**Product**
A four-axis palletizing robot arm on a pedestal, with a side clamp that takes two cartons at a time.

**Who needs it, and why**
Food and drinks plants that stack cartons by hand. They run the machine in two shifts, and their own fitters repair it.

**Work**
- Payload 120 kg at the wrist, gripper included
- Cartons up to 30 kg, 250 ±5 mm across the grip, up to 240 mm long and 270 mm high
- Cartons carried out to 2,300 mm from the swing axis, with undersides anywhere from 150 to 1,200 mm above the floor
- Pallets stand all round, also straight behind, where the arm must arrive from either side
- Cartons set down at any heading, whichever way the arm has swung
- Arm movements at least 90°/s; turning the load at least 250°/s
- Repeatability ±1 mm
- No more than 20 mm lost between rows for the clamp

**Site**
- Concrete floor, at most 1,600 mm square
- At most 2,000 kg in all
- Cardboard dust
- Infeed rollers of 50 mm diameter at 90 mm pitch
- Moved by a truck with forks of 120 x 50 mm
- Control cabinet supplied separately: 400 V servo power, 24 V, 5 V for encoders; air at 6 bar
- Wrist flange to ISO 9409-1-125-6-M10, for the plants' other tools

**Safety and upkeep**
- Losing power or air must drop neither the arm nor a carton
- Any motor can be changed without taking the arm apart
- No greasing more often than monthly

**Business**
- 300 a year
- Selling price aim: €60,000 without the cabinet

# The design

**What 2,300 mm and 120 kg ask**

The hard pose is the outstretched one. I take links of 1,020 and 990 mm, a shoulder 360 mm ahead of the swing axis and a flange 195 mm ahead of the wrist. With the elbow kept short of straight, the flange gets out to about 2,550 mm. There the wrist pivot lies 1.99 m from the shoulder, so the payload alone asks 120 x 9.81 x 1.99 = 2.3 kN m. With the arm's own weight I estimate 7.2 kN m.

The height band sets the pedestal. At 2,300 mm the jaw tips can travel from 200 mm below the floor to about 1,340 mm above it, with a pedestal of 400 mm. Standing on the floor, the arm would stop near 940 mm and miss the 1,200. On 800 mm it would miss the pallet deck.

**Keeping cartons level without a fifth motor**

Cartons only need to stay level. A motor at the wrist would do that, at the price of another servo, reducer and cabinet drive. The price aim rules it out. Two parallelograms in series do it instead: a rear rod from the turntable to a bell crank at the elbow, and an upper rod from there to the wrist.

The upper parallelogram must not fold flat, so the forearm stops 23° above level. The upper rod is bowed by 88 mm, because a straight one would run into the lower arm's head with the forearm folded.

The forearm's motor could sit at the shoulder and drive through another rod. That would take some 60 kg off the elbow, but add a crank and more pivots to look after. I put it at the elbow and let the shoulder carry the extra 0.6 kN m.

**A spring instead of 500 kg of iron**

A 5.5 kW motor drives the shoulder through a 171:1 reducer rated at 4.4 kN m, too little for 7.2. A bigger drive costs more. A counterweight 600 mm behind the shoulder would need 3,100 / (9.81 x 0.6) = 530 kg and take the machine past 2,000 kg.

Three nested springs in a pivoted barrel weigh far less. Together they have about 40 N/mm and 4.8 kN of preload. At 85° of lean they have moved 245 mm and pull 14.5 kN on a lever of 217 mm, which is 3.1 kN m. The drive is left with 4.2 kN m at worst, near 60°, by estimate. That margin is thin.

**Four drives**

- Swing: I estimate 1,700 kg m² with the arm out. Reaching 120°/s in 0.4 s takes 1,700 x 2.09 / 0.4 = 8.9 kN m, against a peak of 9.8: too close for an estimate. The gentler start with cartons, below, asks 1,700 x 1.57 / 0.7 = 3.8.
- Elbow: the payload asks 120 x 9.81 x 0.99 = 1,165 N m; wrist and forearm add perhaps 650. Rated torque is 2,450.
- Flange: a load of about 6 kg m² brought to 288°/s in 0.3 s asks 100 N m, against 270 rated.

The reducers are cycloidal, with their own main bearings, so no driven joint needs another pair. Their play is under one arcminute, or 0.74 mm at full reach. A planetary unit with three arcminutes would give 2.2 mm and spoil the ±1 mm. Axes 1 and 2 share one motor type, which saves a spare and helps the price.

**Full circle, with the lines up the middle**

Motor 1 stands 190 mm off the axis and drives a hollow reducer through a 32:120 gear pair, leaving the centre free for cables. More than a metre of free line takes up the twist.

A fixed stop would cost (56 + 55) / 325 rad, nearly 20°. So the turntable's dog pushes a peg 67 mm either way along a slot, and the swing reaches ±180° with 2° to spare. The peg is the part meant to bend in a crash.

To keep any heading after any swing, the flange must turn ±360°. The gripper's cable and air tube therefore lie as a loose spiral round it.

**Castings, plate and one kind of pivot**

At 300 a year, patterns for sand casting pay; welding such hollow shapes would cost hours on every arm. Base, turntable, links, bell crank and rods are ductile iron, with draft, cored rooms and machined seats. The wrist housing is aluminium, since it hangs at the far end.

The lower arm is a box 160 mm thick with 11 mm walls. Even if the shoulder's full peak of 11 kN m reached the conduit holes, they would see about 40 MPa before local peaks.

The pedestal is welded from 80 mm square tube and 20 mm plate, which needs no tooling. It must be anchored: the weight holds only 1,595 x 9.81 x 0.7 = 11 kN m against tipping, no more than the shoulder's peak. Twelve M20 anchors are there for that; their pull and their depth in the concrete must be worked out before release.

All rod ends and the wrist use the same taper roller bearings, seals and caps. The seals are there against dust, and sharing them keeps the fitters' shelf short.

**Clamping between rollers and neighbours**

Each carton has a moving jaw on two rails and a fixed blade. The space between the pads runs from 232 to 282 mm. Toes 26 to 29 mm wide dip between the rollers, so that the jaw grips close to the carton's bottom edge.

The fixed blade goes down beside cartons already placed. It has no ribs and is 14 mm thick with its pad. The cylinder's 1,050 N at 176 mm below its support bend it with about 41 MPa.

At 950 N and a friction of 0.4, the two faces hold 760 N; a carton weighs 294 N. At 2,300 mm, stopping from 120°/s in 0.4 s raises that to about 550 N, too close to the grip. With cartons the controller therefore keeps the swing to 90°/s and takes 0.7 s to start or stop it: 375 N, for a slower cycle. Lifting, lowering and turning the load in mid-swing need limits too, still to be worked out. All of them must also keep the cartons in the grip when the brakes stop the arm. A valve without current clamps, and a check valve traps the air. Spring-applied brakes hold the arm.

**Building it and mending it**

The swing's stop goes on the base first, then the turntable with its reducer, the sleeve, motor 1, the shoulder's drive, the lower arm, and the forearm with its drive. Wrist, rods and balancer follow, then the harness and, once the arm stands on its pedestal, the gripper. The conduits are slit, so lines go in with their plugs on.

Every motor draws out with its gear on the shaft, and the reducer keeps the links together. The arm must be propped first, since the brake leaves with the motor. A forgotten prop would drop it on the fitter, so at shoulder and elbow a yellow plate beside the motor's screws says to prop the arm first. A plate holds nothing, so both joints still need a bolt-on lock that holds both ways in whatever pose a dead motor leaves the arm, its size still to be worked out; the plates must then name the lock. The model below lacks the locks, the upper stop's longer buffer and the guard for the gripper's spiral. These three, the sums for the floor anchors, and the limits with cartons that are still to be worked out, hold up its release. Each axis has a pin hole for its zero. The trunnion and pull-rod bushes are lined and need no greasing. The balancer's lug bush sees 16 MPa and is greased through its pin, about every 1,000 hours by estimate.

**Check against the brief**

- Payload 120 kg: to be tested; by estimate the shoulder's rated torque has only 0.2 kN m to spare. Thick castings can use that up, with 23 kg at the elbow (23 x 9.81 x 0.88); the balancer then needs stronger springs.
- Cartons: met for size, with 245 to 255 mm in a space of 232 to 282, 240 long on jaws of 268, and 270 high under 304. The gripper weighs about 45 kg, so two of 30 kg make 105 kg.
- Reach and height: met, 2,550 mm at most, and -200 to 1,340 mm at 2,300. The upper stop's longer buffer may lower the 1,340, but must leave 1,200.
- Full circle and any heading: met, ±180° and ±360°.
- Speeds: missed with cartons until all their limits are worked out and shown to leave 90°/s and 250°/s. The gearing gives 100°/s on the slowest arm axis and 288°/s at the flange, with every motor under 3,000 rpm. With cartons the swing keeps to 90°/s, just what is asked. Under full load to be tested: 4.2 kN m at 90°/s takes 6.6 kW, for a moment more than the shoulder motor's rated 5.5.
- Repeatability: to be tested.
- Gap between rows: not shown. Blade and pad take 14 of the 20 mm, but the clamped blade's tip bends out by some 3 mm, more with low cartons, and placing adds 1. If the full sum passes 20, the blade must be stiffer.
- Floor space: met, 1,400 mm square.
- Mass: to be weighed; 1,595 kg by estimate, to which thick castings may add some 200.
- Dust: lip seals at the drives and rod pivots, but none at the balancer's bushes; to be tested.
- Rollers: met, at least 4 mm beside each toe.
- Forks: met, pockets of 145 x 74 mm.
- Supplies and wrist flange: met, with 400 V motors, 24 V brakes and valves, 5 V encoders, cylinders for 6 bar, and six M10 on a 125 mm circle.
- Loss of power or air: missed until the limits with cartons are sure to keep them in the grip when the brakes stop the arm. At rest the brakes hold the arm, and the check valve holds the grip; brakes and holding time to be tested.
- Motor change: missed until shoulder and elbow have their locks, though every motor draws out with the arm whole.
- Greasing: to be tested; two shifts make about 350 hours a month.
- Life in two shifts: springs, reducers and bearings have yet to be calculated for it.
- Price: not costed; castings and bought parts must be priced first. It decides the passive levelling, the spring, the shared motor and the cast links.

Weak spots still open: the gripper's spiral can be snagged, and needs a guard that isn't drawn yet. The toes reach up to 13 mm below a carton, so it drops that far when it is let go on a full layer; the buyer must say whether the goods bear it. A full-speed crash on the forearm's upper stop bends the bell crank. That can't stay either, as the crank keeps the load from tipping: the stop needs a longer buffer, worked out to spare it, perhaps at the cost of some of the 23°. The forearm's thick band may hide a casting void, so the first ones must be cut open.

design.py (build123d, millimetres) builds the pieces and their assembly, and ends with product, the parts list, where each made piece names the folder of its shop programs. Its other words: bodies: what moves as one, the first standing still; joins: how the copies of a body hold; joints: a tree, each at 0 in the pose drawn; stops: copies that meet at the end of a range; loops: pins that close a linkage; couples: gears, screws, belts and cables; followers: pushed along until they touch; springs: their two ends; cables: drawn only; order: each copy with the way it comes from, and how far; show: about six seconds of the product at work; stands: false if it is held, hung or bolted down; mounted: what a wall, door or bench holds; pushed: stays until it is moved on; yearly: how many are made in a year; spec: the ratings, loads, sizes and flows of such a product; drives: what moves each axis; tools: tool points with their payload; unit: two parts of one bought reducer or screw. Part 1 of 6:

FILE: design.py
"""Four-axis palletizing robot, 120 kg, on its pedestal, with a side clamp for two cartons."""

import math
from bisect import bisect
from collections import defaultdict, namedtuple
from contextlib import contextmanager
from functools import cache
from itertools import accumulate

from build123d import *


X, Y, Z = Vector(1, 0, 0), Vector(0, 1, 0), Vector(0, 0, 1)
CUT = Mode.SUBTRACT
DRAFT = 1.5  # degrees, on faces that leave the sand
BLENDS = (5, 2.5)  # inside corners of castings: the usual radius, and the one at low bosses
LEAD = 0.8  # lead-in chamfer of bores and spigots
EDGE_BREAK = 0.8  # chamfer round the faced bosses of castings
PLAY = 0.04  # taken off a spigot's diameter
CAP_PLAY = 0.15  # off a bearing cap's, which only has to bear on the cup
UNIT_PLAY = 0.03  # a bought motor's or reducer's h7 spigot in its H7 seat
CLOCK_SLOT = (13, 10.04, 12)  # length, width (10 E8) and depth of the slot that takes a reducer's dowel
ZERO_PIN = (8, 8)  # reamed holes that lie in line when an axis is at its zero: diameter, and depth of the blind ones

# ---- Axes and links. x is forward and y runs along the horizontal axes, away from the motors.
PEDESTAL_HEIGHT = 400
SHOULDER_X, SHOULDER_Z = 360, 660  # from axis 1 and from the base's underside
LOWER_ARM, FOREARM = 1020, 990
LEAN, DROOP = 23, 3
REAR_HORN = (-490, 250)  # rear rod's pins, from the shoulder and from the elbow
FRONT_HORN = (225, 235)  # upper rod's pins, from the elbow and from the wrist pivot
FLANGE_X, FLANGE_Z = 195, -223  # tool face, from the wrist pivot
LEAN_RANGE, ELBOW_RANGE, RISE = (-40, 85), (-55, 80), 23  # lower arm from upright; elbow from the pose as drawn; forearm above level at most
OVERRUN = 2  # degrees from the end of a range to its stop

# ---- Pedestal
FLOOR_SIDE, TOP_SIDE, PEDESTAL_PLATE, PLATE_CHAMFER = 1400, 1100, 20, 1.5
TOP_HOLE = 450  # under the base's bottom cover, inside its feet
TUBE, TUBE_WALL, TUBE_R = 80, 5, 8
CROSS_RAIL_X = 400
GUSSET, GUSSET_T, GUSSET_INSET = 125, 10, 62
ANCHOR_OUT, ANCHOR_PITCH = 650, 375
LEG_AT = (TOP_SIDE - TUBE) / 2 - 6
LEG_LENGTH, RAIL_LENGTH = PEDESTAL_HEIGHT - 2 * PEDESTAL_PLATE, 2 * LEG_AT - TUBE

# ---- Base; heights are from its underside
FOOT_X, FOOT_Y, FOOT_R, FOOT_T = 730, 690, 110, 35
RELIEF_X, RELIEF_Y, RELIEF, FOOT_SEAT, FOOT_SPOT = 165, 130, 6, 32, 42
FOOT_BOLTS = ((222, 305), (316, 218))
JACK_HOLE, FOOT_DOWEL_AT, FOOT_DOWEL = (140, 320), (295, 285), 12
DOWEL_HEAD, DOWEL_NOSE, DOWEL_SHANK, DOWEL_PLAY = 12, (1.5, 5), (10, 18), 0.06  # the head's height; its taper; the shank in the pedestal
DOWEL_SLOT = (18, 14)  # length and depth, under the foot; it points at the other dowel
BASE_R, BASE_WALL, BASE_TOP, WELL_R = 286, 13, 272, 228
POCKET_BLOCK, POCKET_TOP = ((338, 174), (130, 258)), 222
FORK_X, FORK_Z = (176, 321), (131, 205)
BASE_DECK = (192, 228)
PANEL_X, PANEL_Z, PANEL, PANEL_WINDOW = -348, 81, (316, 86), (264, 46)  # connector panel
HATCH_Y, HATCH_Z, HATCH, HATCH_WINDOW = 298, 118, (176, 116), (126, 76)  # battery hatch
COVER_T, GASKET_T, COVER_EDGE = 4, 2, 12
EARTH_STUD = (-80, -52)  # under the deck
DRAIN_Y, DRAIN_Z, DRAIN_R = -282, 208, 178
BOTTOM_COVER, BOTTOM_CIRCLE, BOTTOM_OPENING, LEDGE_Z = (560, 2), 534, 506, (12, 30)
# The swing's stop is a peg that the turntable's dog drags along a slot, so that it reaches 180 degrees both ways
DOG_TURN, DOG, DOG_W = -30, ((240, 308), (346, 312, 4), (346, 336, 6), (240, 386)), 56
DOG_PLAN = ((240, DOG_W - 4), (300, DOG_W / 2, 40), (350, DOG_W / 2))  # it flares toward its root
PEG_R, PEG, PEG_FOOT, PEG_SLEEVE = 325, (40, 100), (104, 60, 19), (55, 58)  # diameter and height; the foot's length, width and height
PEG_TRAVEL = round((DOG_W + PEG_SLEEVE[0]) / 2 + PEG_R * math.radians(OVERRUN))
STOP_PLATE, STOP_SCREWS, SHELF_LENGTH, SHELF_Z = (116, 290, 20), (89, 105), 250, 231
SWING_ZERO = polar(330, DOG_TURN)

# ---- Turntable; heights are from the base's underside
RIM_R, RIM_Z, RIM_T = 290, 306, 16
DRUM_R, DRUM_Z, LIP_R = 254, 352, 262
DECK_Z = (390, 406)
GEAR_ROOM_R, PINION_ROOM_R = 214, 48
MOTOR_PAD, MOTOR_PAD_Z, NECK_R = 186, (466, 486), 76
CHEEK_R, CHEEK_Y, RECESS_R, MOTOR_2_Y, MOTOR_2_PAD = 185, (-135, 20), 163, -100, 270
CHEEK_WALL_Y = -66
CHIN = ((169, 319), (251, 315), (337, 402), (478, 514), (360, 660), (173, 640))  # in the parting, as are the beam, its ribs and the tail
CHIN_POCKETS = (((222, 418, 8), (258, 418, 8), (258, 505, 8), (222, 505, 8)), ((280, 424, 8), (322, 424, 8), (322, 480, 8), (280, 500, 8)),
                ((340, 430, 4), (402, 478, 4), (340, 478, 4)))
CHIN_POCKET_Y = -80
CHIN_ROOM, CHIN_ROOM_Y = ((192, 422, 6), (270, 422), (270, 366, 3), (330, 426), (372, 460, 2), (296, 472), (240, 506), (192, 556, 4)), -62  # cored from the far side
DECK_PORTS = ((-150, -110), (150, 110), (-10, 185), (-190, -50))
BEAM_Y = (-22, 14)
BEAM = ((250, 400), (250, 795), (138, 763), (135, 822, 10), (85, 822, 10), (72, 738, 14), (-272, 708, 50), (-325, 612, 40), (-185, 400), (-100, 400),
        (-90, 500, 30), (120, 500, 30), (150, 400))
BEAM_POCKET = ((-150, 535, 14), (160, 535, 14), (160, 715, 14), (-185, 685, 14))
FAR_WALL = ((-272, 650, 62), (-174, 396, 22), (-116, 396, 22), (-130, 910, 52))
FAR_POCKET, FAR_POCKET_DEPTH = ((-214, 530, 14), (-116, 505, 14), (-106, 820, 14), (-166, 820, 14), (-182, 640, 60)), 17
TRUNNION, TRUNNION_R = (-272, 650), 64
NEAR_BOSS_Y, FAR_BOSS_Y = (-26, 66), (284, 328)
LIFTING_HOLE = (116, 794)
# The shoulder's stop block is braced by a rib down to the deck and by a flange back to the trunnion
STOP_BLOCK_Y, STOP_RIB_Y, STOP_FLANGE_Y = 92, 80, 56
STOP_RIB = ((56, 720), (56, 596, 120), (104, 514, 120), (156, 460, 30), (156, 398), (196, 398), (182, 446, 60), (128, 507, 200), (82, 600, 200), (78, 720))
STOP_FLANGE = ((-250, 683), (70, 710), (70, 730), (-250, 703))
# The tail is a closed box between the beam and the far wall, and is cored through a hole in each
TAIL, TAIL_WALL, TAIL_HOLE, TAIL_BLEND = ((-102, 372, 24), (-102, 490, 24), (-264, 528, 24), (-170, 372, 24)), 13, (-162, 456, 44), 10
LEAD_BRACKET, LEAD_BRACKET_Y = ((-238, 410, 4), (-160, 410, 4), (-160, 484, 6), (-202, 484, 6), (-238, 442, 6)), -100  # it anchors the leads of motors 1 and 2
LEAD_BRACKET_SCREWS, LEAD_CLIP, BEAM_CLIP = ((-218, 420), (-172, 420)), (-194, 464), (30, 540)
SLEEVE_D, SLEEVE_BORE, SLEEVE_FLANGE, SLEEVE_TOP = 100, 86, (136, 8), 428
SLEEVE_RING, SLEEVE_RING_Z, SLEEVE_GROOVE = (95.4, 3), 15, 4.15  # keeps reducer 1's grease out of the base
GUARD, GUARD_Z, GUARD_CIRCLE = (80, 148, 22), 420, 134  # the ring that leads the lines over the sleeve's rim: bore, outside, height
# The lines rise through axis 1 in two bundles, -1 for motors 1 and 2 and +1 for the arm; each is clipped in the base and on the turntable
BUNDLE_D, BUNDLE_Y, BUNDLE_TURNS = 28, 16, {-1: -160, 1: 57}
BASE_CLIP, TABLE_CLIP = (-185, 30), (135, 449)  # x and y; distance from the sleeve and height
MODULE, PINION_TEETH, WHEEL_TEETH, BACKLASH = 2.5, 32, 120, 0.25
GEAR_Z, WHEEL_BORE, WHEEL_RECESS = (361, 386), 150, (194, 8.5)
MOTOR_1_Y = -MODULE * (PINION_TEETH + WHEEL_TEETH) / 2

# ---- Lower arm; z runs along it from the shoulder
ARM_Y, ARM_EDGE, ARM_WALL = (95, 255), 16, 11
ARM_MID = sum(ARM_Y) / 2
HUB_R, WAIST, FLANK_R = 184, 88, 1620
SLOT, SLOTS_AT = (155, 62), (328, 601)
HUB_CUP, HEAD_CUP, WEB_Y, RIM_Y = 296, 188, 129, 258
HUB_COVER, HUB_COVER_T, HUB_COVER_CIRCLE = 328, 4, 313
BALANCER_LUG, LUG_R, LUG_T = (-225, -4), 36, 30
STOP_PAD = ((-40, 192, 4), (45, 192, 6), (52, 250, 6), (-40, 250, 4))
LIFT_PAD = ((92, 176, 8), (146, 128, 8), (168, 150, 8), (104, 232, 8))
HEEL, HEEL_WEB = ((40, -189, 4), (40, -259, 4), (96, -243, 6), (110, -160, 6)), ((20, -160), (44, -250), (92, -238), (128, -110))
FRONT_LUG = ((120, -110), (160, -40), (214, -118, 8), (186, -164, 8))
PAD_Y, LIFT_PAD_Y, BACKING_Y = 24, 68, 120  # the faces of the lugs, and of the thick wall behind them
BUFFER_Y, BUFFER_R, SHOULDER_ZERO = 56, (222, -227), (58, -200)
ZERO_FINGER, ZERO_FINGER_X, ELBOW_ZERO_Y = (32, 34), -164, 22  # it reaches from the head over the forearm's hub
GREASE_ROOM, OUTLET_Y = (108, 123), 116  # behind reducer 3
ARM_CLAMPS, ARM_CLAMP_Y = ((110, 375), (96, 620)), 212
# The conduit passes through the arm in two grommets, and is held on both sides of them
CONDUIT_HOLES, CONDUIT_HOLE_Y, GROMMET = ((1, 750), (-1, 850)), 192, (62, 76, 84, 3)  # the grommet's bore, hole, outside and lips
REAR_CLAMP, REAR_CLAMP_TILT = (204, 940, 14), 20  # y, z, and the height of its boss; it aims the elbow's loop clear of the head

# ---- Forearm; x runs along it from the elbow. Rows: x, half depth, near y, far y, fullness
FOREARM_ROWS = ((40, 136, -90, 33, 5), (130, 138, -90, 36, 5), (260, 128, -88, 80, 5), (345, 113, -82, 80, 5), (500, 92, -72, 72, 4.5),
                (680, 78, -63, 63, 4), (860, 70, -58, 58, 4), (FOREARM, 62, -54, 54, 4))
FOREARM_WALL, FOREARM_ROOM = 10, (156, 936)
ELBOW_R, ELBOW_Y, ELBOW_RECESS_R = 148, (-125, 35), 127
MOTOR_3_PAD, MOTOR_3_Y, ELBOW_FLOOR_Y, ELBOW_WALL_Y = 172, -106, -94, -72
TIP_R, TIP_HALF = 66, 60
BRACKET, BRACKET_AT, BRACKET_Y = (100, 176), (202, 32), -110
CORE_HOLES = ((230, 16, 70), (522, 6, 56), (828, 12, 44))  # x, z and diameter, in the far wall
CLAMP_PLATE, CLAMP_PLATE_T = (40, 112), 6
# The last holder on the forearm and the one on the wrist lean outward, so that the loop between them bows away from the gripper as the forearm rises
FOREARM_CLAMPS = ((522, -78, 6, 0, 0), (828, -69, 12, 32, 20))  # x, y, z, slope, and lean
FOLD_PAD, FOLD_PAD_AT, FOLD_PAD_Y = (68, 44), (175, -140), 88  # meets the lower arm's buffer
RISE_LUG, RISE_LUG_Y = (68, 40), (58, 178)  # carries the buffer that meets the upper rod's eye
SIDE_HOLE, TIP_HOLE, MOTOR_3_JACKS = (770, 0, 25), (910, 0), 148

# ---- Wrist housing, from its pivot
WRIST_CHEEK_Y, WRIST_BOSS_Y, WRIST_BOSS_R = (76, 112), 68, 56
WRIST_CHEEK = ((0, 0, 66), (95, -110, 20), (240, -108, 22))
WRIST_PLAN = ((84, -100), (250, -100, 30), (297, -45, 40), (297, 45, 40), (250, 100, 30), (84, 100))
WRIST_DECK, WRIST_DRUM_R, REDUCER_4_Z, MOTOR_4_Z = (-130, -100), 94, -170, -95
MOTOR_4_PAD = (116, 108)
HORN_WINDOW = ((72, 52, 10), (150, -10, 10), (238, -60, 10), (238, 152, 10), (160, 152, 10))
WRIST_CLAMP = (92, -124, -74, 55, -25)  # x, y, z, slope, and lean
DRIVER_R, DRIVER_W, DRIVER_Z, COIL_CLIP_Z = (96, 112), 28, 9, 36  # the finger that drives the coiled lines and takes axis 4's zero pin; heights from the tool face
CHEEK_RECESS, CHEEK_RECESS_DEPTH = ((100, -30, 14), (180, -84, 13)), 14
PLUG_PLATE, PLUG_PLATE_AT = (32, 182), (282, -55)  # on the front of the deck
PLUG_PLATE_SCREWS, PLUG_PLATE_PORTS = (-22, 22), (-128, -96)  # y of its screws, and of the gripper's plug and air fitting

# ---- Pivots: every rod eye and wrist cheek takes the same seal, bearings and cap
PIN_D, PIN_HEAD, PIN_THREAD, SPANNER_CIRCLE = 35, (66, 8), 1.5, 50
EYE_R, EYE_W, EYE_GAP, SEAL_LAND = 52, 50, 4, 9
LUG_W, LUG_PROUD, PIN_BOSS = 44, 4, 76
CAP_T, CAP_SPIGOT, SHIM = 12, 4, (56, 71.8, 0.5)  # the shim, DIN 988 56 x 72, is picked to set the bearings' preload
SPACER_D, WRIST_SHAFT = 45, 250
CRANK_HUB_R, CRANK_HUB_Y, CRANK_LAND = 66, (274, 345), (80, 8)  # the land lies between the two cups
CRANK_POCKET, CRANK_POST = ((-330, 212, 10), (-15, 72, 22), (140, 205, 16)), (100, 76)
CRANK_FLANGE, CRANK_CIRCLE, CRANK_PILOT = (240, 12), 218, 196
REAR_ROD_Y = FAR_BOSS_Y[1] + EYE_GAP
WRIST_LUG_Y = (72, 72 + LUG_W)
UPPER_ROD_Y = WRIST_LUG_Y[1] + EYE_GAP
CRANK_POST_Y = UPPER_ROD_Y + EYE_W + EYE_GAP
ROD_T, REAR_ROD_W, UPPER_ROD_W, ROD_FLANGE, ROD_WEB, ROD_RECESS = 40, 68, 56, 11, 12, 5
ROD_BOW = 88  # clears the lower arm's head with the forearm on its stop

# ---- Balancer; z runs along it from the trunnions
BARREL_D, BARREL_WALL, BARREL_Z = 170, 8, (-290, 250)
BARREL_BORE = BARREL_D - 2 * BARREL_WALL
DOME, RING_D, RING_T, LID_T, LID_CIRCLE = 34, 190, 22, 16, 172
BOSS_D, BOSS_FROM, BOSS_TO = 60, 77.5, 107
JOURNAL_D, LUG_BUSH, TRUNNION_BUSH, TRUNNION_SEAT = 30, 34, (22, 25, 25), 44
TRUNNION_FLANGE, TRUNNION_CIRCLE = (124, 10), 100
PULL_ROD_D, GUIDE_BUSH, GUIDE_LENGTH, SPRING_GUIDE = 35, (39, 30), 96, 160
ROD_PLAY = 0.07  # ground off the pull rod, which its hard chrome brings to the f7 that ISO 3547 bushes ask
SPRING_PLATE_D, SPRING_PLATE_T, PLATE_REST = 151, 14, -264  # the plate's face with the arm upright
CLEVIS, CLEVIS_BACK, CLEVIS_THROAT, ROD_THREAD, ROD_THREAD_LENGTH = (56, 66), 110, 76, 24, 30
CLEVIS_TAPER, CLEVIS_BOSS = (14, 50), 3  # where it narrows to the rod's width, from the pin; the height of the pin's bosses
GREASE_HOLE = 4  # across the clevis pin, in the middle of the lug's bush
SET_SCREW_L = 16
Spring = namedtuple("Spring", "wire outer coils free hand")
# Suspension-spring wire 54SiCr6, tempered to 1900 MPa, shot-peened and preset; each spring guides the next, in grease
SPRINGS = {"Outer spring": Spring(16, 150, 13, 658, "right"), "Middle spring": Spring(12, 112, 17.5, 655, "left"), "Inner spring": Spring(9, 83, 23.5, 644, "right")}

# ---- Gripper, from the middle of the tool face
TOOL_FLANGE, TOOL_CIRCLE, TOOL_PILOT, PILOT_DEPTH, DOWEL = (160, 25), 125, 80, 8, (10, 20)  # ISO 9409-1-125-6-M10
ADAPTER, RISER, RISER_X = (504, 180, 12), (80, 180, 35), 212
TRAY, TRAY_FINGER, TRAY_FINGER_R, TRAY_FINGERS, COIL_CLIP = (400, 2), (40, 24, 16), 205, range(30, 360, 60), 15  # under the coiled lines; its fingers hook over them
PROFILE, FRAME = 40, (536, 560)
T_SLOT, T_LIP, T_WIDE, T_DEEP = 8.2, 4.5, 20, 12.3  # groove 8 of a 40 mm profile
DECK_T = 12
FRAME_Z = -ADAPTER[2] - RISER[2]
DECK_TOP = FRAME_Z - PROFILE
JAW, JAW_T, JAW_X, JAW_Y = (268, 304), 10, 136, 125  # width and height; from the middle; inner face
JAW_SLOT, JAW_SLOT_PITCH, JAW_SLOT_Z = (196, 40), 62, -150
TOE, TOES_AT = (26, 13), (-62, 28, 118)
RIB_T, RIB_DEPTH, RIB_HEIGHT, PAD_T = 8, 78, 282, 4
HEAD_DEPTH, HEAD_STOCK, RAIL_X, RAIL_Y = 112, 2, 90, -177
CARRIAGES_AT = (-5, -69)  # two on each rail, from the jaw's inner face
RAIL_L, RAIL_W, RAIL_H, GUIDE_H, CARRIAGE, CARRIAGE_HOLES = 180, 15, 15, 28, (61.4, 34), 26  # size 15 profile rail
JAW_TRAVEL = (-10, 40)
HEAD_TOP = DECK_TOP - DECK_T - GUIDE_H
DRIVE_LUG, LUG_FACE, LUG_SCREWS, CYLINDER_Z = (60, 25), -34, (-20, 20), -50  # its face from the jaw's inner face
CYLINDER_SIDE, CYLINDER_L, CYLINDER_HOLES, CYLINDER_ROD, CYLINDER_NOSE = 65.5, 95, 46.5, 16, 8  # ISO 21287, bore 50
CYLINDER_BLOCK, JAW_BAR, BLADE_SCREWS = (68, 70, 20), (260, 60), (-116, -62, 0, 62, 116)
SENSOR_BOX, SENSOR_BOX_Y, SENSOR_BOX_HOLES = (180, 30, 18), 205, 168
VALVE_PLATE, VALVE_PLATE_X, VALVES_AT, VALVE_Y = (350, 60, 10), -35, (-78, 44), 0
MANIFOLD, MANIFOLD_X, MANIFOLD_OUTLETS, MANIFOLD_SCREWS = (60, 40, 20), -175, (15, -15), ((-20, 12), (20, 12))
PIPE_THREAD, PIPE_DRILL = (9.73, 0.907), 8.8  # G1/8
BOARD, BOARD_HOLES, STANDOFF = (104, 58, 1.6), (96, 50), (4.2, 12)
BOARD_PLUGS = [(-22 + 16 * k, -22) for k in range(4)]
CELL_HOLDERS, HOLDER_PEGS, PEG_HOLE = ((-20, 15), (-20, -4)), ((2.75, 6), (49.23, -6)), 2.64  # Keystone 2460

# ---- Bought drives and bearings
Motor = namedtuple("Motor", "frame length flange spigot circle screw shaft reach key end_screw seal cap plugs stator")
Stator = namedtuple("Stator", "outer bore stack end_turns")
# The 180 motor's rated 35 N m ask 15.5 kPa of the air gap along its stack
MOTOR_180 = Motor(180, 236, 18, 114.3, 200, 12, 35, 79, 10, 12, (40, 62, 7), (160, 64), (130, 211), Stator(160, 106, 128, 11))
MOTOR_142 = Motor(142, 280, 14, 130, 165, 10, 24, 50, 8, 8, (30, 47, 7), (136, 100), (255, 255), Stator(116, 70, 136, 14))
MOTOR_110 = Motor(110, 172, 12, 95, 130, 8, 19, 40, 6, 6, (25, 40, 7), (110, 43), (192, 192), Stator(90, 54, 63, 14))
SPIGOT_L = 4
AIR_GAP, WINDING_ROOM = 1, 4  # round the rotor, and at both ends of the winding
PLUG_THREAD, PLUG_HEIGHT, PLUG_REACH = (20, 1.5, 8), 24, {"Power plug": 82, "Encoder plug": 62, "Gripper plug": 62}
Reducer = namedtuple("Reducer", "flange thick pilot inset nose output face circle count screw inner_circle inner_count inner_screw bore cord ratio")
REDUCER_1 = Reducer(560, 17, 444, 50, 68, 380, 84, 530, 24, 12, 280, 12, 16, 140, 3, 112 / 3)
REDUCER_2 = Reducer(370, 30, 310, 62, 68, 270, 83, 342, 24, 12, 220, 12, 16, 45, 3, 171)
REDUCER_3 = Reducer(290, 25, 240, 60, 53, 200, 68, 266, 16, 10, 150, 12, 12, 35, 3, 161)
REDUCER_4 = Reducer(180, 15, 146, 35, 24, 124, 31, 163, 12, 8, 100, 12, 8, 25, 2, 57)
Taper = namedtuple("Taper", "bore outer width cone cup roller count angle lean apex slant")
BEARING_30207 = Taper(35, 72, 18.25, 17, 15, 8.7, 17, 13.856, 11.931, -117.359, 129.395)
BEARING_30210 = Taper(50, 90, 21.75, 20, 17, 9.4, 20, 15.996, 14.12, -127.99, 143.474)
Pivot = namedtuple("Pivot", "bearing seal cap circle screw nut")
ROD_PIVOT = Pivot(BEARING_30207, (45, 62, 8), 98, 85, 5, (50, 11))
CRANK_PIVOT = Pivot(BEARING_30210, (70, 90, 10), 124, 107, 6, (68, 14))
SLEEVE_SEAL, DRAIN_RING = (100, 120, 12), (12, 2)
SEAL_GRIP, BUSH_GRIP = 0.3, 0.08  # by which seals and bushes are larger than their H7 bores
Clip = namedtuple("Clip", "groove lug back hole gap")
CIRCLIP, CLIP_T, CLIP_SLOT = Clip(28.6, 5, 3.5, 2, 4.2), 1.5, 1.6  # DIN 471, 30
CONDUIT_D, HOLDER_HEIGHT, HOLDER_FLOOR = 34.5, 30, 6  # corrugated conduit NW 29
LINE_CLIP = (15, 2.8, 2.2, 8)  # rubber-lined clips: width, band with its lining, both legs, from the bundle to the screw
Buffer = namedtuple("Buffer", "d length shore stud reach")
BUFFER = Buffer(63, 32, 92, 10, 20)  # the elbow's
SHOULDER_BUFFER = Buffer(70, 80, 95, 12, 20)  # the loaded arm at full speed presses it to half its length
SHOULDER_BUFFER_Y = BEAM_Y[1] + BLENDS[0] + SHOULDER_BUFFER.d / 2  # close to the beam, so that the lower arm's face passes it

# ---- Threads: coarse pitch, clearance hole, socket head's diameter, key
THREADS = {3: (0.5, 3.4, 5.5, 2.5), 4: (0.7, 4.5, 7, 3), 5: (0.8, 5.5, 8.5, 4), 6: (1, 6.6, 10, 5), 8: (1.25, 9, 13, 6), 10: (1.5, 11, 16, 8),
           12: (1.75, 13.5, 18, 10), 16: (2, 17.5, 24, 14), 20: (2.5, 22, 30, 17), 24: (3, 26, 36, 19)}
TAP_DRILL = {3: 2.5, 4: 3.3, 5: 4.2, 6: 5, 8: 6.8, 10: 8.5, 12: 10.2, 16: 14, 20: 17.5, 24: 21}


# ======== Shapes that the pieces are built from

def polar(r, degrees):
    return r * math.cos(math.radians(degrees)), r * math.sin(math.radians(degrees))


def aim(at, along, x=None):
    """A place whose z points along a direction."""
    along = Vector(along)
    return Location(Plane(Vector(at), x_dir=x or (X if abs(along.X) < 0.9 else Y), z_dir=along))


def side(y=0):
    """The side view at y: its own x and y are the robot's x and z."""
    return Plane.XZ.offset(-y)


def rod(d, at, along, length):
    return Solid.make_cylinder(d / 2, length, Plane(aim(at, along)))


def block(xs, ys, zs):
    return Solid.make_box(xs[1] - xs[0], ys[1] - ys[0], zs[1] - zs[0], Plane((xs[0], ys[0], zs[0])))


def joined(arcs):
    """A face inside corners (one point) and arcs (three points), with straight lines between them."""
    edges = []
    for arc, following in zip(arcs, [*arcs[1:], arcs[0]]):
        if len(arc) == 3:
            edges.append(Edge.make_three_point_arc(*arc))
        if (arc[-1] - following[0]).length > 1e-5:
            edges.append(Edge.make_line(arc[-1], following[0]))
    face = Face(Wire(edges))
    return face if face.normal_at().Z > 0 else -face


def outline(corners):
    """A polygon of corners (x, y), or (x, y, radius) where they are rounded."""
    points, arcs = [Vector(*c[:2]) for c in corners], []
    for k, corner in enumerate(corners):
        here = points[k]
        if len(corner) == 2:
            arcs.append([here])
            continue
        back, on = (points[k - 1] - here).normalized(), (points[(k + 1) % len(points)] - here).normalized()
        half, r = math.acos(back.dot(on)) / 2, corner[2]
        arcs.append([here + back * r / math.tan(half), here + (back + on).normalized() * (r / math.sin(half) - r), here + on * r / math.tan(half)])
    return joined(arcs)


def oblong(width, height, r, x=0, y=0):
    return outline([(x + i * width / 2, y + j * height / 2, r) for i, j in ((-1, -1), (1, -1), (1, 1), (-1, 1))])


def belt(discs):
    """The outline of a belt laid anticlockwise round discs (x, y, radius)."""
    normals = []
    for (x, y, r), (u, v, s) in zip(discs, [*discs[1:], discs[0]]):
        normals.append(math.degrees(math.atan2(v - y, u - x) - math.acos((r - s) / math.hypot(u - x, v - y))))
    arcs = []
    for k, (x, y, r) in enumerate(discs):
        start, turn = normals[k - 1], (normals[k] - normals[k - 1]) % 360
        arcs.append([Vector(x, y) + Vector(*polar(r, start + turn * part)) for part in (0, 0.5, 1)])
    return joined(arcs)


def turned(profile, at=(0, 0, 0), along=Z):
    """A solid of revolution of (radius, height) corners."""
    return Solid.revolve(Plane.XZ * outline(profile), 360, Axis.Z).moved(aim(at, along))


def broken(profile, size=0.5):
    """An anticlockwise profile with its outer edges chamfered."""
    points, result = [Vector(*c[:2]) for c in profile], []
    for k, corner in enumerate(profile):
        back, on = points[k - 1] - points[k], points[(k + 1) % len(points)] - points[k]
        if len(corner) == 2 and corner[0] > 0 and on.normalized().cross(back.normalized()).Z > 0.99 and min(back.length, on.length) > 2.2 * size:
            result += [tuple(points[k] + way.normalized() * size)[:2] for way in (back, on)]
        else:
            result.append(corner)
    return result


def ring(bore, outer, z0, z1):
    return [(bore / 2, z0), (outer / 2, z0), (outer / 2, z1), (bore / 2, z1)]


def slab(face, y0, y1, edge=0, draft=0):
    """A side outline between y0 and y1, with rounded edges, drafted both ways from its middle."""
    with BuildPart() as plate:
        if draft:
            for way in (Y, -Y):
                extrude(side((y0 + y1) / 2) * face, amount=(y1 - y0) / 2, dir=way, taper=draft)
        else:
            extrude(side(y0) * face, amount=y1 - y0, dir=Y)
        if edge:
            levels = plate.edges().group_by(Axis.Y)
            fillet(levels[0] + levels[-1], edge)
    return plate.part


def pad(face, y0, y1, edge=0, draft=DRAFT):
    """A drafted pad or pocket that stands on y0 and ends at y1."""
    way = Y if y1 > y0 else -Y
    with BuildPart() as boss:
        extrude(side(y0) * face, amount=abs(y1 - y0), dir=way, taper=draft)
        if edge:
            fillet(boss.faces().sort_by(Axis((0, 0, 0), way))[-1].edges(), edge)
    return boss.part


def parted(face, y0, y1):
    """A side outline that lies in the parting y = 0, and is drawn in toward y0 and y1."""
    return pad(face, 0, y0) + pad(face, 0, y1)


def boss(r, x, z, y0, y1, draft=DRAFT):
    """A round, drafted boss whose face, of radius r, lies at y1."""
    return turned([(0, 0), (r + abs(y1 - y0) * math.tan(math.radians(draft)), 0), (r, abs(y1 - y0)), (0, abs(y1 - y0))], (x, y0, z), Y if y1 > y0 else -Y)


def inside_corners(body):
    """The sharp inside edges of a body, in runs of edges that meet."""
    sides, runs = defaultdict(list), []
    for face in body.faces():
        for edge in face.edges():
            sides[edge].append((face.normal_at(edge @ 0.5), edge % 0.5))
    for edge, pair in sides.items():
        (normal, heading), (other, _) = pair[0], pair[-1]
        if normal.dot(other) < 0.85 and normal.cross(heading).dot(other) > 0:
            met = [run for run in runs if any((e @ u - edge @ v).length < 0.001 for e in run for u in (0, 1) for v in (0, 1))]
            runs = [run for run in runs if run not in met] + [sum(met, [edge])]
    return runs


def blended(casting, wide=(), narrow=(), radii=BLENDS):
    """A casting with the inside corners rounded that run past the given places."""
    body = casting.solid()
    runs = inside_corners(body)
    for radius, places in zip(radii, (wide, narrow)):
        for place in places:
            body = body.fillet(radius, min(runs, key=lambda run: min((e @ (k / 8) - Vector(place)).length for e in run for k in range(9))))
    return body


def section(x, half, y0, y1, fullness):
    """A rounded-square section across x, whose halves lean in from the parting plane y = 0."""
    edges = []
    for high in (y1, y0):
        lean = math.tan(math.radians(2 * DRAFT)) * abs(high)
        turns = [k * math.pi / 400 for k in range(401)]
        rise = [abs(math.sin(t)) ** (2 / fullness) if 0 < k < 400 else 0 for k, t in enumerate(turns)]
        fine = [Vector(x, high * r, (half - lean * r) * math.copysign(abs(math.cos(t)) ** (2 / fullness), math.cos(t))) for t, r in zip(turns, rise)]
        run = [0, *accumulate((b - a).length for a, b in zip(fine, fine[1:]))]
        spots = [(bisect(run, s := run[-1] * k / 12) - 1, s) for k in range(1, 12)]
        points = [fine[0], *(fine[i] + (fine[i + 1] - fine[i]) * ((s - run[i]) / (run[i + 1] - run[i])) for i, s in spots), fine[-1]]
        ways = [Vector(0, way * high, -lean).normalized() * (run[-1] / 12) for way in (1, -1)]
        edges.append(Edge.make_spline(points, ways, parameters=list(range(13)), scale=False))
    return Wire(edges)


def row_at(rows, x):
    """The row at x, on curves that pass through the given rows and never overshoot them."""
    rates = [[(v - u) / (b[0] - a[0]) for u, v in zip(a, b)] for a, b in zip(rows, rows[1:])]
    slopes = [rates[0], *([2 * p * q / (p + q) if p * q > 0 else 0 for p, q in zip(a, b)] for a, b in zip(rates, rates[1:])), rates[-1]]
    k = min(bisect([r[0] for r in rows], x), len(rows) - 1) - 1
    step = rows[k + 1][0] - rows[k][0]
    t = (x - rows[k][0]) / step
    return [(1 + 2 * t) * (1 - t) ** 2 * a + t * (1 - t) ** 2 * step * p + t * t * (3 - 2 * t) * b + t * t * (t - 1) * step * q
            for a, b, p, q in zip(rows[k], rows[k + 1], slopes[k], slopes[k + 1])]


def flowing(rows, start, end, wall=0):
    """A smooth body through rows, or the room inside a wall."""
    stations = [row_at(rows, start + (end - start) * k / 19) for k in range(20)]
    return Solid.make_loft([section(x, half - wall, y0 + wall, y1 - wall, fullness) for x, half, y0, y1, fullness in stations])


def gear_outline(teeth):
    """Involute teeth of 20 degrees, the first on +x."""
    pitch, angle = MODULE * teeth / 2, math.radians(20)
    base, root, tip = pitch * math.cos(angle), pitch - 1.25 * MODULE, pitch + MODULE
    involute = lambda a: math.tan(a) - a
    half = lambda r: math.degrees((math.pi * MODULE - BACKLASH) / (4 * pitch) + involute(angle) - involute(math.acos(min(base / r, 1))))
    foot, arcs = root + 0.25 * MODULE, []
    for k in range(teeth):
        point = lambda r, way, more=0: Vector(*polar(r, 360 * k / teeth + way * (half(r) + math.degrees(more / r))))
        arcs += [[point(root, -1, 0.1 * MODULE)], [point(r, -1) for r in (foot, pitch, tip)], [point(r, 1) for r in (tip, pitch, foot)], [point(root, 1, 0.1 * MODULE)]]
    return joined(arcs)


# ======== Machined features, which the programs read too

# at: the mouths; d and depth: as drilled; tap: (size, pitch, depth); sink: (diameter, depth) of a counterbore; spot: the same, cut down to the mouth
Holes = namedtuple("Holes", "at along d depth through tap sink spot reamed", defaults=(False, None, None, None, False))
# steps: (diameter, depth) from the mouth inward; face: the diameter that is faced round the mouth; floor: the open diameter under the last step;
# rim: the diameter of the face's outer edge, where that is chamfered
Seat = namedtuple("Seat", "at along steps face floor rim", defaults=(0, None, 0))
# place: the middle of the mouth, with x along the slot and z into the metal
Slot = namedtuple("Slot", "place length width depth")


def circle(d, count, at=(0, 0, 0), along=Z, start=0):
    return [(aim(at, along) * Pos(*polar(d / 2, start + 360 * k / count))).position for k in range(count)]


def corners(width, height, place=Location()):
    return [(place * Pos(i * width / 2, j * height / 2)).position for i in (-1, 1) for j in (-1, 1)]


def tapped(at, along, size, engaged=None, through=None, pitch=None, spot=None):
    """Holes tapped for a screw that goes in by `engaged`, or tapped right through a wall."""
    drill, pitch = size - pitch if pitch else TAP_DRILL[size], pitch or THREADS[size][0]
    deep = through or math.ceil(engaged + 1.5 * pitch)
    return Holes([Vector(p) for p in at], Vector(along), drill, through or deep + 2 * pitch, bool(through), (size, pitch, deep), None, spot)


def clear(at, along, size, through, sunk=False, spot=None):
    sink = (THREADS[size][2] + (1 if size < 8 else 2), size + 0.5) if sunk else None
    return Holes([Vector(p) for p in at], Vector(along), THREADS[size][1], through, True, None, sink, spot)


def port(at, along, depth, spot=None):
    """A grease port M10 x 1 and its passage."""
    return Holes([Vector(at)], Vector(along), 9, depth, False, (10, 1, 11), None, spot)


def air_port(at, along, depth):
    """A port G1/8 and its passage."""
    return Holes([Vector(p) for p in at], Vector(along), PIPE_DRILL, depth, False, (*PIPE_THREAD, 9))


def drilled(*groups):
    """The metal that groups of holes take away."""
    solids = []
    for holes in groups:
        r, steps = holes.d / 2, []
        if holes.spot:
            steps += [(holes.spot[0] / 2, -holes.spot[1]), (holes.spot[0] / 2, 0)]
        if holes.sink:
            steps += [(holes.sink[0] / 2, 0), (holes.sink[0] / 2, holes.sink[1]), (r, holes.sink[1])]
        elif holes.tap:
            steps += [(holes.tap[0] / 2, 0), (holes.tap[0] / 2, holes.tap[2]), (r, holes.tap[2])]
        else:
            steps += [(r, 0)]
        if holes.tap and holes.tap[2] == holes.depth:
            steps[-1] = (0, holes.depth)
        else:
            steps += [(r, holes.depth), (0, holes.depth + (0 if holes.through else 0.6 * r))]
        tool = turned([(0, steps[0][1]), *steps])
        solids += [tool.moved(aim(p, holes.along)) for p in holes.at]
    return solids


def bored(*seats):
    """The metal that stepped bores take away, each with its lead-in and the chamfer of its rim."""
    solids = []
    for seat in seats:
        if seat.steps:
            r = seat.steps[0][0] / 2
            profile, top = [(0, 0), (r + LEAD, 0)], LEAD
            for d, depth in seat.steps:
                profile += [(d / 2, top), (d / 2, depth)]
                top = depth
            solids.append(turned([*profile, (0, top)], seat.at, seat.along))
        if seat.rim:
            r, over = seat.rim / 2, 0.5
            solids.append(turned([(r - EDGE_BREAK - over, -over), (r + over, -over), (r + over, EDGE_BREAK + over)], seat.at, seat.along))
    return solids


def motor_holes(motor, at, along, through=None):
    return tapped(circle(motor.circle, 4, at, along, 45), along, motor.screw, 1.5 * motor.screw + 1, through)


def case_holes(reducer, at, along, engaged):
    return tapped(circle(reducer.circle, reducer.count, at, along, 180 / reducer.count), along, reducer.screw, engaged)


def carrier_holes(reducer, at, along, through, sunk=False):
    return clear(circle(reducer.inner_circle, reducer.inner_count, at, along, 180 / reducer.inner_count), along, reducer.inner_screw, through, sunk)


def clock_slot(reducer, at, along):
    """In the link that lies on a reducer's carrier. It points at the axis, so that the spigot alone centres the link, and the dowel only clocks it."""
    return Slot(aim(at, along) * Rot(0, 0, 90) * Pos(reducer.inner_circle / 2, 0), *CLOCK_SLOT)


def zero_hole(at, along, through=None):
    return Holes([Vector(at)], Vector(along), ZERO_PIN[0], through or ZERO_PIN[1], bool(through), reamed=True)


def axis_of(place, local=Z):
    return (place * Pos(local)).position - place.position


def buffer_hole(seat, buffer=BUFFER):
    return tapped([seat.position], -axis_of(seat), buffer.stud, buffer.reach)


def beside(seat, *points):
    """Corners (x, z, radius) in a buffer's seat, as the side view shows them."""
    return [(*tuple((seat * Pos(x, 0, z)).position)[::2], *radius) for x, z, *radius in points]


def clip_screw(place, d):
    """The foot of a clip round lines of diameter d, which run along the place's x."""
    return place * Pos(0, d / 2 + LINE_CLIP[3])


def eye_seat(pivot, at, along, width, face):
    """A bearing bore from the cap's side, with the seal's bore at its bottom."""
    return Seat(at, along, ((pivot.bearing.outer, width - SEAL_LAND), (pivot.seal[1], width)), face, rim=face)


def cap_holes(pivot, at, along):
    return tapped(circle(pivot.circle, 6, at, along), along, pivot.screw, 2 * pivot.screw)


def lead_in(d):
    """The chamfer alone, at the far end of a bore."""
    return ((d, 2),)


def finished(body, seats=(), holes=(), slots=()):
    """A blank with its bores, holes and slots."""
    with BuildPart() as piece:
        add(body)
        for cut in (bored(*seats), drilled(*holes)):
            if cut:
                add(cut, mode=CUT)
        for slot in slots:
            for grown, depth, taper in ((0, slot.depth, 0), (LEAD, LEAD, 45)):  # the slot, and its lead-in
                with BuildSketch(Plane(slot.place)):
                    SlotOverall(slot.length + 2 * grown, slot.width + 2 * grown)
                extrude(amount=depth, taper=taper, mode=CUT)
    return piece.part


def lathed(profile, *holes):
    """A turned piece and the holes drilled in it."""
    with BuildPart() as piece:
        revolve(Plane.XZ * outline(profile), Axis.Z)
        if holes:
            add(drilled(*holes), mode=CUT)
    return piece.part


def grooved(blank, d, *grooves):
    """A turned piece with grooves (diameter, from, to) in its diameter d."""
    with BuildPart() as piece:
        add(blank)
        add([turned(ring(root, d + 1, z0, z1)) for root, z0, z1 in grooves], mode=CUT)
    return piece.part


def flat(shape, thickness, *holes):
    """A piece of one thickness, lying on z = 0, and the holes drilled in it."""
    with BuildPart() as piece:
        extrude(shape, amount=thickness, dir=Z)
        if holes:
            add(drilled(*holes), mode=CUT)
    return piece.part


def pierced(face, d, points):
    """An outline with round holes cut in it."""
    with BuildSketch() as shape:
        add(face)
        with Locations(*[tuple(p)[:2] for p in points]):
            Circle(d / 2, mode=CUT)
    return shape.sketch


def disc(d):
    return Face(Wire.make_circle(d / 2))


# ======== Pedestal

FOOT_POINTS = [(i * x, j * y) for x, y in FOOT_BOLTS for i in (-1, 1) for j in (-1, 1)]
ANCHOR_POINTS = [(Rot(0, 0, turn) * Pos(ANCHOR_OUT, k * ANCHOR_PITCH)).position for turn in (0, 90, 180, 270) for k in (-1, 0, 1)]
FOOT_DOWELS = corners(*(2 * v for v in FOOT_DOWEL_AT))
TOP_PLATE_HOLES = dict(bolts=clear([(x, y, 0) for x, y in FOOT_POINTS], Z, 20, PEDESTAL_PLATE),
                       dowels=Holes(FOOT_DOWELS[::3], Z, DOWEL_SHANK[0], PEDESTAL_PLATE, True, reamed=True))
FLOOR_PLATE_HOLES = clear([p + Z * PEDESTAL_PLATE for p in ANCHOR_POINTS], -Z, 20, PEDESTAL_PLATE)


def floor_plate_shape():
    return oblong(FLOOR_SIDE, FLOOR_SIDE, 20)


def top_plate_shape():
    return pierced(oblong(TOP_SIDE, TOP_SIDE, 10), TOP_HOLE, [(0, 0)])


def gusset_shape():
    return outline([(0, 12), (12, 0), (GUSSET, 0), (GUSSET, 12), (12, GUSSET), (0, GUSSET)])


def pedestal_plate(shape, sides, *holes):
    """Its cut edges are chamfered on the given sides."""
    with BuildPart() as plate:
        extrude(shape, amount=PEDESTAL_PLATE, dir=Z)
        for up in sides:
            chamfer(plate.faces().sort_by(Axis((0, 0, 0), up))[-1].edges(), PLATE_CHAMFER)
        add(drilled(*holes), mode=CUT)
    return plate.part


def make_floor_plate():
    return pedestal_plate(floor_plate_shape(), [Z], FLOOR_PLATE_HOLES)


def make_top_plate():
    return pedestal_plate(top_plate_shape(), [Z, -Z], *TOP_PLATE_HOLES.values())


def make_gusset():
    return flat(gusset_shape(), GUSSET_T)


DOWEL_R = (FOOT_DOWEL - DOWEL_PLAY) / 2
FOOT_DOWEL_PROFILE = [(0, -DOWEL_SHANK[1]), (DOWEL_SHANK[0] / 2 - 0.5, -DOWEL_SHANK[1]), (DOWEL_SHANK[0] / 2 + 0.02, 2 - DOWEL_SHANK[1]), (DOWEL_SHANK[0] / 2 + 0.02, 0), (DOWEL_R, 0),
                      (DOWEL_R, DOWEL_HEAD - DOWEL_NOSE[1]), (DOWEL_R - DOWEL_NOSE[0], DOWEL_HEAD), (0, DOWEL_HEAD)]


def make_foot_dowel():
    """Short and tapered, so that the base finds it from the crane and can still be tilted on its jacking screws."""
    return lathed(FOOT_DOWEL_PROFILE)


def vent(length):
    return Holes([Vector(TUBE / 2, 0, length / 2)], -X, 6, TUBE_WALL, True)


def square_tube(length):
    with BuildPart() as tube:
        with BuildSketch():
            RectangleRounded(TUBE, TUBE, TUBE_R)
            RectangleRounded(TUBE - 2 * TUBE_WALL, TUBE - 2 * TUBE_WALL, TUBE_R - TUBE_WALL, mode=CUT)
        extrude(amount=length)
        add(drilled(vent(length)), mode=CUT)
    return tube.part


def make_leg():
    return square_tube(LEG_LENGTH)


def make_pedestal_rail():
    return square_tube(RAIL_LENGTH)


# ======== Base

CARRIER_1_Z = RIM_Z - REDUCER_1.face
PANEL_PLACE, HATCH_PLACE = aim((PANEL_X, 0, PANEL_Z), -X, Y), aim((0, HATCH_Y, HATCH_Z), Y)
STOP_PLACE = Rot(0, 0, DOG_TURN + 180) * Pos(PEG_R, 0, SHELF_Z)
BASE_CLIPS = {way: aim((BASE_CLIP[0], way * BASE_CLIP[1], FORK_Z[0] - BASE_WALL), -Z, X * -way) for way in BUNDLE_TURNS}


def cover_points(size, place=Location()):
    """A screw at each corner, and a pair in the middle of a long cover."""
    return [(place * Pos(i * (size[0] / 2 - COVER_EDGE), j * (size[1] / 2 - COVER_EDGE))).position for i in ((-1, 0, 1) if size[0] > 200 else (-1, 1)) for j in (-1, 1)]


BASE_SEATS = (Seat((0, 0, BASE_DECK[1]), -Z, ((REDUCER_1.output, BASE_DECK[1] - CARRIER_1_Z), (SLEEVE_D, BASE_DECK[1] - BASE_DECK[0]))),
              Seat((0, 0, BASE_DECK[0]), Z, lead_in(SLEEVE_D), 314), Seat(FOOT_DOWELS[0], Z, lead_in(FOOT_DOWEL)))
BASE_SLOTS = dict(foot=Slot(aim(FOOT_DOWELS[3], Z, FOOT_DOWELS[3].normalized()), DOWEL_SLOT[0], FOOT_DOWEL, DOWEL_SLOT[1]), carrier=clock_slot(REDUCER_1, (0, 0, CARRIER_1_Z), -Z))
stop_points = lambda place: [(place * Pos(i * STOP_SCREWS[0] / 2, j * STOP_SCREWS[1])).position for i in (-1, 1) for j in (-1, 0, 1)]
BASE_HOLES = dict(
    feet=clear([(x, y, FOOT_SEAT) for x, y in FOOT_POINTS], -Z, 20, FOOT_SEAT, spot=(FOOT_SPOT, 8)),
    jacks=tapped(corners(*(2 * v for v in JACK_HOLE), Pos(0, 0, FOOT_T)), -Z, 10, through=FOOT_T - RELIEF),
    carrier=carrier_holes(REDUCER_1, (0, 0, BASE_DECK[0]), Z, CARRIER_1_Z - BASE_DECK[0]),
    foot_dowels=Holes(FOOT_DOWELS, Z, FOOT_DOWEL, FOOT_T, True, reamed=True),
    zero=zero_hole((*SWING_ZERO, POCKET_TOP), -Z, POCKET_TOP - FORK_Z[1]),
    stop=tapped(stop_points(STOP_PLACE), -Z, 12, through=SHELF_Z - FORK_Z[1]),
    clips=tapped([clip_screw(at, BUNDLE_D).position for at in BASE_CLIPS.values()], Z, 6, through=BASE_WALL),
    bottom=tapped(circle(BOTTOM_CIRCLE, 8, (0, 0, LEDGE_Z[0]), start=22.5), Z, 6, 10),
    sleeve=tapped(circle(SLEEVE_FLANGE[0] - 16, 4, (0, 0, BASE_DECK[0])), Z, 6, 12),
    earth=tapped([(*EARTH_STUD, BASE_DECK[0])], Z, 6, 9),
    panel=tapped(cover_points(PANEL, PANEL_PLACE), X, 6, 11),
    hatch=tapped(cover_points(HATCH, HATCH_PLACE), -Y, 6, 11),
    drain=port((0, DRAIN_Y, DRAIN_Z), Y, -DRAIN_Y - DRAIN_R + 3),
    riser=Holes([Vector(0, -DRAIN_R, CARRIER_1_Z)], -Z, 9, CARRIER_1_Z - DRAIN_Z))


def pocket_plan(inset=0):
    (x0, y0), (x1, y1) = ((x - inset, y - inset) for x, y in POCKET_BLOCK)
    half = [(x0, -y0, 16), (x0, y0, 16), (x1, y1), (-x1, y1)]
    return outline([*half, *((-c[0], -c[1], *c[2:]) for c in half)])

@cache
def base_room():
    """The room under the deck, between and below the fork tunnels."""
    ceiling, r = BASE_DECK[0] + 6, BASE_R - BASE_WALL
    with BuildPart() as room:
        add(turned([(0, -1), (r, -1), (r - 3, ceiling - 18, 20), (r - 26, ceiling), (0, ceiling)]))
        extrude(Plane.XY.offset(-1) * pocket_plan(BASE_WALL + 2), amount=FORK_Z[0], dir=Z)
        for way in (-1, 1):
            add(block(sorted((way * (FORK_X[0] - BASE_WALL), way * FOOT_X)), (-FOOT_Y, FOOT_Y), (FORK_Z[0] - BASE_WALL, BASE_TOP)), mode=CUT)
        add([rod(310, (0, 0, BASE_DECK[0]), Z, 20), turned(ring(BOTTOM_OPENING, 2 * FOOT_X, -1, LEDGE_Z[1]))], mode=CUT)
        add(rod(BOTTOM_COVER[0] + 5, (0, 0, -1), Z, LEDGE_Z[0] + 1))
    return room.part


@cache
def base_body():
    with BuildPart() as base:
        extrude(oblong(FOOT_X, FOOT_Y, FOOT_R), amount=FOOT_T, taper=3)
        fillet(base.faces().sort_by(Axis.Z)[-1].edges(), 6)
        add(turned([(0, 20), (BASE_R + 22, 20), (BASE_R + 22, FOOT_T - 4), (BASE_R, FOOT_T + 8, 14), (BASE_R - 3, 196, 26), (258, 216, 30),
                    (WELL_R + 15, BASE_TOP, 5), (0, BASE_TOP)]))
        with BuildPart() as pockets:
            extrude(Plane.XY.offset(20) * pocket_plan(), amount=POCKET_TOP - 20, taper=1)
            fillet(pockets.faces().sort_by(Axis.Z)[-1].edges(), 7)
        # pads for the connector panel and the battery hatch, the drain's boss, and the shelf of the swing's stop
        extrude(Plane(PANEL_PLACE) * oblong(PANEL[0] + 4, PANEL[1] + 14, 10, y=0), amount=-26)
        extrude(Plane(HATCH_PLACE) * oblong(HATCH[0] + 4, HATCH[1] + 4, 10), amount=-40)
        add(rod(26, (0, DRAIN_Y, DRAIN_Z), Y, 40))
        with BuildPart():
            extrude(Plane(STOP_PLACE) * oblong(STOP_PLATE[0], SHELF_LENGTH, 12), amount=FORK_Z[1] - SHELF_Z)
            add([rod(FOOT_SPOT + 4, (x, y, 0), Z, BASE_TOP) for x, y in FOOT_POINTS], mode=CUT)
        add(base_room(), mode=CUT)
        add(turned([(0, BASE_DECK[1]), (WELL_R - 1.5, BASE_DECK[1], 3), (WELL_R, BASE_TOP + 1), (0, BASE_TOP + 1)]), mode=CUT)
        for way in (-1, 1):
            tunnel = oblong(FORK_X[1] - FORK_X[0], FORK_Z[1] - FORK_Z[0], 6, way * sum(FORK_X) / 2, sum(FORK_Z) / 2)
            extrude(side() * tunnel, amount=FOOT_Y / 2, both=True, mode=CUT)
        extrude(Plane(PANEL_PLACE) * oblong(*PANEL_WINDOW, 8), amount=-50, mode=CUT)
        extrude(Plane(HATCH_PLACE) * oblong(*HATCH_WINDOW, 8), amount=-60, mode=CUT)
        # it stands on four corner pads
        add(block((-RELIEF_X, RELIEF_X), (-FOOT_Y, FOOT_Y), (-1, RELIEF)), mode=CUT)
        add(block((-FOOT_X, FOOT_X), (-RELIEF_Y, RELIEF_Y), (-1, RELIEF)), mode=CUT)
    return blended(base.part, [(-BASE_R + 30, 0, POCKET_TOP), (BASE_R - 30, 0, POCKET_TOP), (0, BASE_R, HATCH_Z + HATCH[1] / 2), (155, 0, BASE_DECK[0] + 6)])


def make_base():
    return finished(base_body(), BASE_SEATS, BASE_HOLES.values(), BASE_SLOTS.values())


SLEEVE_LENGTH = SLEEVE_TOP - BASE_DECK[0]
SLEEVE_PROFILE = broken([(SLEEVE_BORE / 2, -SLEEVE_FLANGE[1]), (SLEEVE_FLANGE[0] / 2, -SLEEVE_FLANGE[1]), (SLEEVE_FLANGE[0] / 2, 0), ((SLEEVE_D - PLAY) / 2, 0),
                         ((SLEEVE_D - PLAY) / 2, SLEEVE_LENGTH), (SLEEVE_BORE / 2, SLEEVE_LENGTH)], 1.5)
SLEEVE_HOLES = clear(circle(SLEEVE_FLANGE[0] - 16, 4, (0, 0, -SLEEVE_FLANGE[1])), Z, 6, SLEEVE_FLANGE[1])
SLEEVE_RING_GROOVE = (SLEEVE_RING[0], SLEEVE_RING_Z - SLEEVE_GROOVE / 2, SLEEVE_RING_Z + SLEEVE_GROOVE / 2)


def make_cable_sleeve():
    return grooved(lathed(SLEEVE_PROFILE, SLEEVE_HOLES), SLEEVE_D, SLEEVE_RING_GROOVE)


def bottom_cover_shape():
    return pierced(disc(BOTTOM_COVER[0]), THREADS[6][1], circle(BOTTOM_CIRCLE, 8, start=22.5))


def make_bottom_cover():
    return flat(bottom_cover_shape(), BOTTOM_COVER[1])


# The peg slides on the base's milled shelf, in grease; its foot is so long that it would lock only at a friction of 0.7.
# Its sleeve cushions the dog. It holds the drive's peak torque, 31 kN; in a crash at speed it folds at 60 to 90 kN, takes up the swing's 3.8 kJ, and is renewed.
# Dog and shelf are of ductile iron, and outlast it.
PEG_PROFILE = broken([(0, 0), (PEG_FOOT[0] / 2, 0), (PEG_FOOT[0] / 2, PEG_FOOT[2]), (PEG[0] / 2, PEG_FOOT[2], 2), (PEG[0] / 2, PEG[1]), (0, PEG[1])], 1.5)
STOP_PLATE_HOLES = clear(stop_points(Pos(0, 0, STOP_PLATE[2])), -Z, 12, STOP_PLATE[2], sunk=True)
STOP_SPACER_HOLES = STOP_PLATE_HOLES._replace(sink=None)
PEG_SLOT = (PEG[0] + 4, 2 * PEG_TRAVEL + PEG[0] + 28, PEG[0] / 2)  # longer than the travel, so that the peg has room to fold
FOOT_SLOT = (PEG_FOOT[1] + 3, 2 * PEG_TRAVEL + PEG_FOOT[0], 6)


def stop_plate_shape(slot):
    with BuildSketch() as shape:
        add(oblong(*STOP_PLATE[:2], 30))
        add(oblong(*slot), mode=CUT)
    return pierced(shape.sketch, 26, [(STOP_PLACE.inverse() * Pos(p)).position for p in FOOT_POINTS])  # notches for the key of two foot bolts


def make_stop_spacer():
    return flat(stop_plate_shape(FOOT_SLOT), STOP_PLATE[2], STOP_SPACER_HOLES)


def make_stop_plate():
    return flat(stop_plate_shape(PEG_SLOT), STOP_PLATE[2], STOP_PLATE_HOLES)


def make_stop_peg():
    with BuildPart() as peg:
        add(lathed(PEG_PROFILE))
        Box(PEG_FOOT[1], 2 * PEG_FOOT[0], 4 * PEG[1], mode=Mode.INTERSECT)
    return peg.part


def make_stop_sleeve():
    return lathed(broken(ring(PEG[0] - 0.6, PEG_SLEEVE[0], 0, PEG_SLEEVE[1]), 1))


# Two heavy-duty sockets of size 16B, and the air inlet between them
SOCKET, SOCKET_CUTOUT, SOCKET_HOLES, SOCKET_X, AIR_INLET = (113, 43), (86, 35), (103, 32), 72, 16
PANEL_HOLES = tapped([p for way in (-1, 1) for p in corners(*SOCKET_HOLES, Pos(way * SOCKET_X, 0, COVER_T))], -Z, 4, through=COVER_T)
PANEL_INLET = tapped([(0, 0, COVER_T)], -Z, AIR_INLET, through=COVER_T, pitch=1)
HATCH_HOLES = Holes(corners(*BOARD_HOLES, Pos(0, 0, COVER_T)), -Z, STANDOFF[0], COVER_T, True)


def cover_shape(size):
    return pierced(oblong(*size, 8), THREADS[6][1], cover_points(size))


def panel_shape():
    with BuildSketch() as shape:
        add(cover_shape(PANEL))
        for way in (-1, 1):
            add(oblong(*SOCKET_CUTOUT, 2, way * SOCKET_X), mode=CUT)
    return shape.sketch


def gasket_shape(size, window):
    with BuildSketch() as shape:
        add(cover_shape(size))
        add(oblong(*window, 8), mode=CUT)
    return shape.sketch


def make_connector_panel():
    return flat(panel_shape(), COVER_T, PANEL_HOLES, PANEL_INLET)


def make_panel_gasket():
    return flat(gasket_shape(PANEL, PANEL_WINDOW), GASKET_T)


def make_battery_hatch():
    return flat(cover_shape(HATCH), COVER_T, HATCH_HOLES)


def make_hatch_gasket():
    return flat(gasket_shape(HATCH, HATCH_WINDOW), GASKET_T)


def make_battery_board():
    blank = pierced(Face(Wire.make_rect(*BOARD[:2])), 3.2, corners(*BOARD_HOLES))
    return flat(pierced(blank, PEG_HOLE, [(x + u, y + v) for x, y in CELL_HOLDERS for u, v in HOLDER_PEGS]), BOARD[2])


# ======== Turntable

HORN_PIN = (SHOULDER_X + REAR_HORN[0], SHOULDER_Z + REAR_HORN[1])
HORN_TOP = HORN_PIN[1] + EYE_R - 3
on_side = lambda point, y: (point[0], y, point[1])
SHOULDER_AT = (SHOULDER_X, SHOULDER_Z)
MOTOR_1_AT = (0, MOTOR_1_Y, MOTOR_PAD_Z[1])
TURNTABLE_SEATS = dict(
    reducer_1=Seat((0, 0, RIM_Z), Z, ((REDUCER_1.pilot, REDUCER_1.inset + 1),), 2 * RIM_R, 2 * GEAR_ROOM_R, rim=2 * RIM_R),
    seal=Seat((0, 0, DECK_Z[0]), Z, ((SLEEVE_SEAL[1], SLEEVE_SEAL[2] + 1),), 0, SLEEVE_D + 6),
    motor_1=Seat(MOTOR_1_AT, -Z, ((MOTOR_180.spigot, SPIGOT_L + 2),), 250, 2 * PINION_ROOM_R),
    motor_2=Seat(on_side(SHOULDER_AT, MOTOR_2_Y), Y, ((MOTOR_180.spigot, CHEEK_WALL_Y - MOTOR_2_Y),), MOTOR_2_PAD + 2, rim=MOTOR_2_PAD),
    reducer_2=Seat(on_side(SHOULDER_AT, CHEEK_Y[1]), -Y, ((REDUCER_2.pilot, REDUCER_2.inset + 1),), 2 * CHEEK_R + 4, REDUCER_2.pilot - 20),
    near_trunnion=Seat(on_side(TRUNNION, NEAR_BOSS_Y[0]), Y, ((TRUNNION_SEAT, NEAR_BOSS_Y[1] - NEAR_BOSS_Y[0]),), 2 * TRUNNION_R, rim=2 * TRUNNION_R),
    far_trunnion=Seat(on_side(TRUNNION, FAR_BOSS_Y[1]), -Y, ((TRUNNION_SEAT, LUG_W),), 2 * TRUNNION_R, rim=2 * TRUNNION_R),
    horn=Seat(on_side(HORN_PIN, FAR_BOSS_Y[1]), -Y, ((PIN_D, LUG_W),), 80, rim=PIN_BOSS),
    horn_head=Seat(on_side(HORN_PIN, FAR_BOSS_Y[0]), Y, lead_in(PIN_D), 80, rim=PIN_BOSS))
DECK_CLAMP = (120, 200, 430)
TABLE_CLIPS = {-1: aim(on_side(LEAD_CLIP, LEAD_BRACKET_Y), Y, X), 1: Pos(0, BUNDLE_Y) * Rot(0, 0, BUNDLE_TURNS[1]) * Pos(TABLE_CLIP[0], 0, TABLE_CLIP[1])}
BEAM_CLIP_PLACE = aim(on_side(BEAM_CLIP, BEAM_Y[0]), -Y, -X)
# Each buffer stands square to the lug of the lower arm that meets it, on a face of the stop block that rises from the parting
STOP_FACES = [Pos(on_side(SHOULDER_AT, 0)) * Rot(0, lean + way * OVERRUN, 0) * Pos(lug[0][0] - SHOULDER_BUFFER.length + SHOULDER_BUFFER_Y * math.tan(math.radians(DRAFT)), 0, r) * Rot(0, 90, 0)
              for lean, lug, r, way in zip(LEAN_RANGE, (STOP_PAD, HEEL), BUFFER_R, (-1, 1))]
BACK_STOP, FRONT_STOP = (face * Rot(-DRAFT, 0, 0) * Pos(0, SHOULDER_BUFFER_Y) for face in STOP_FACES)
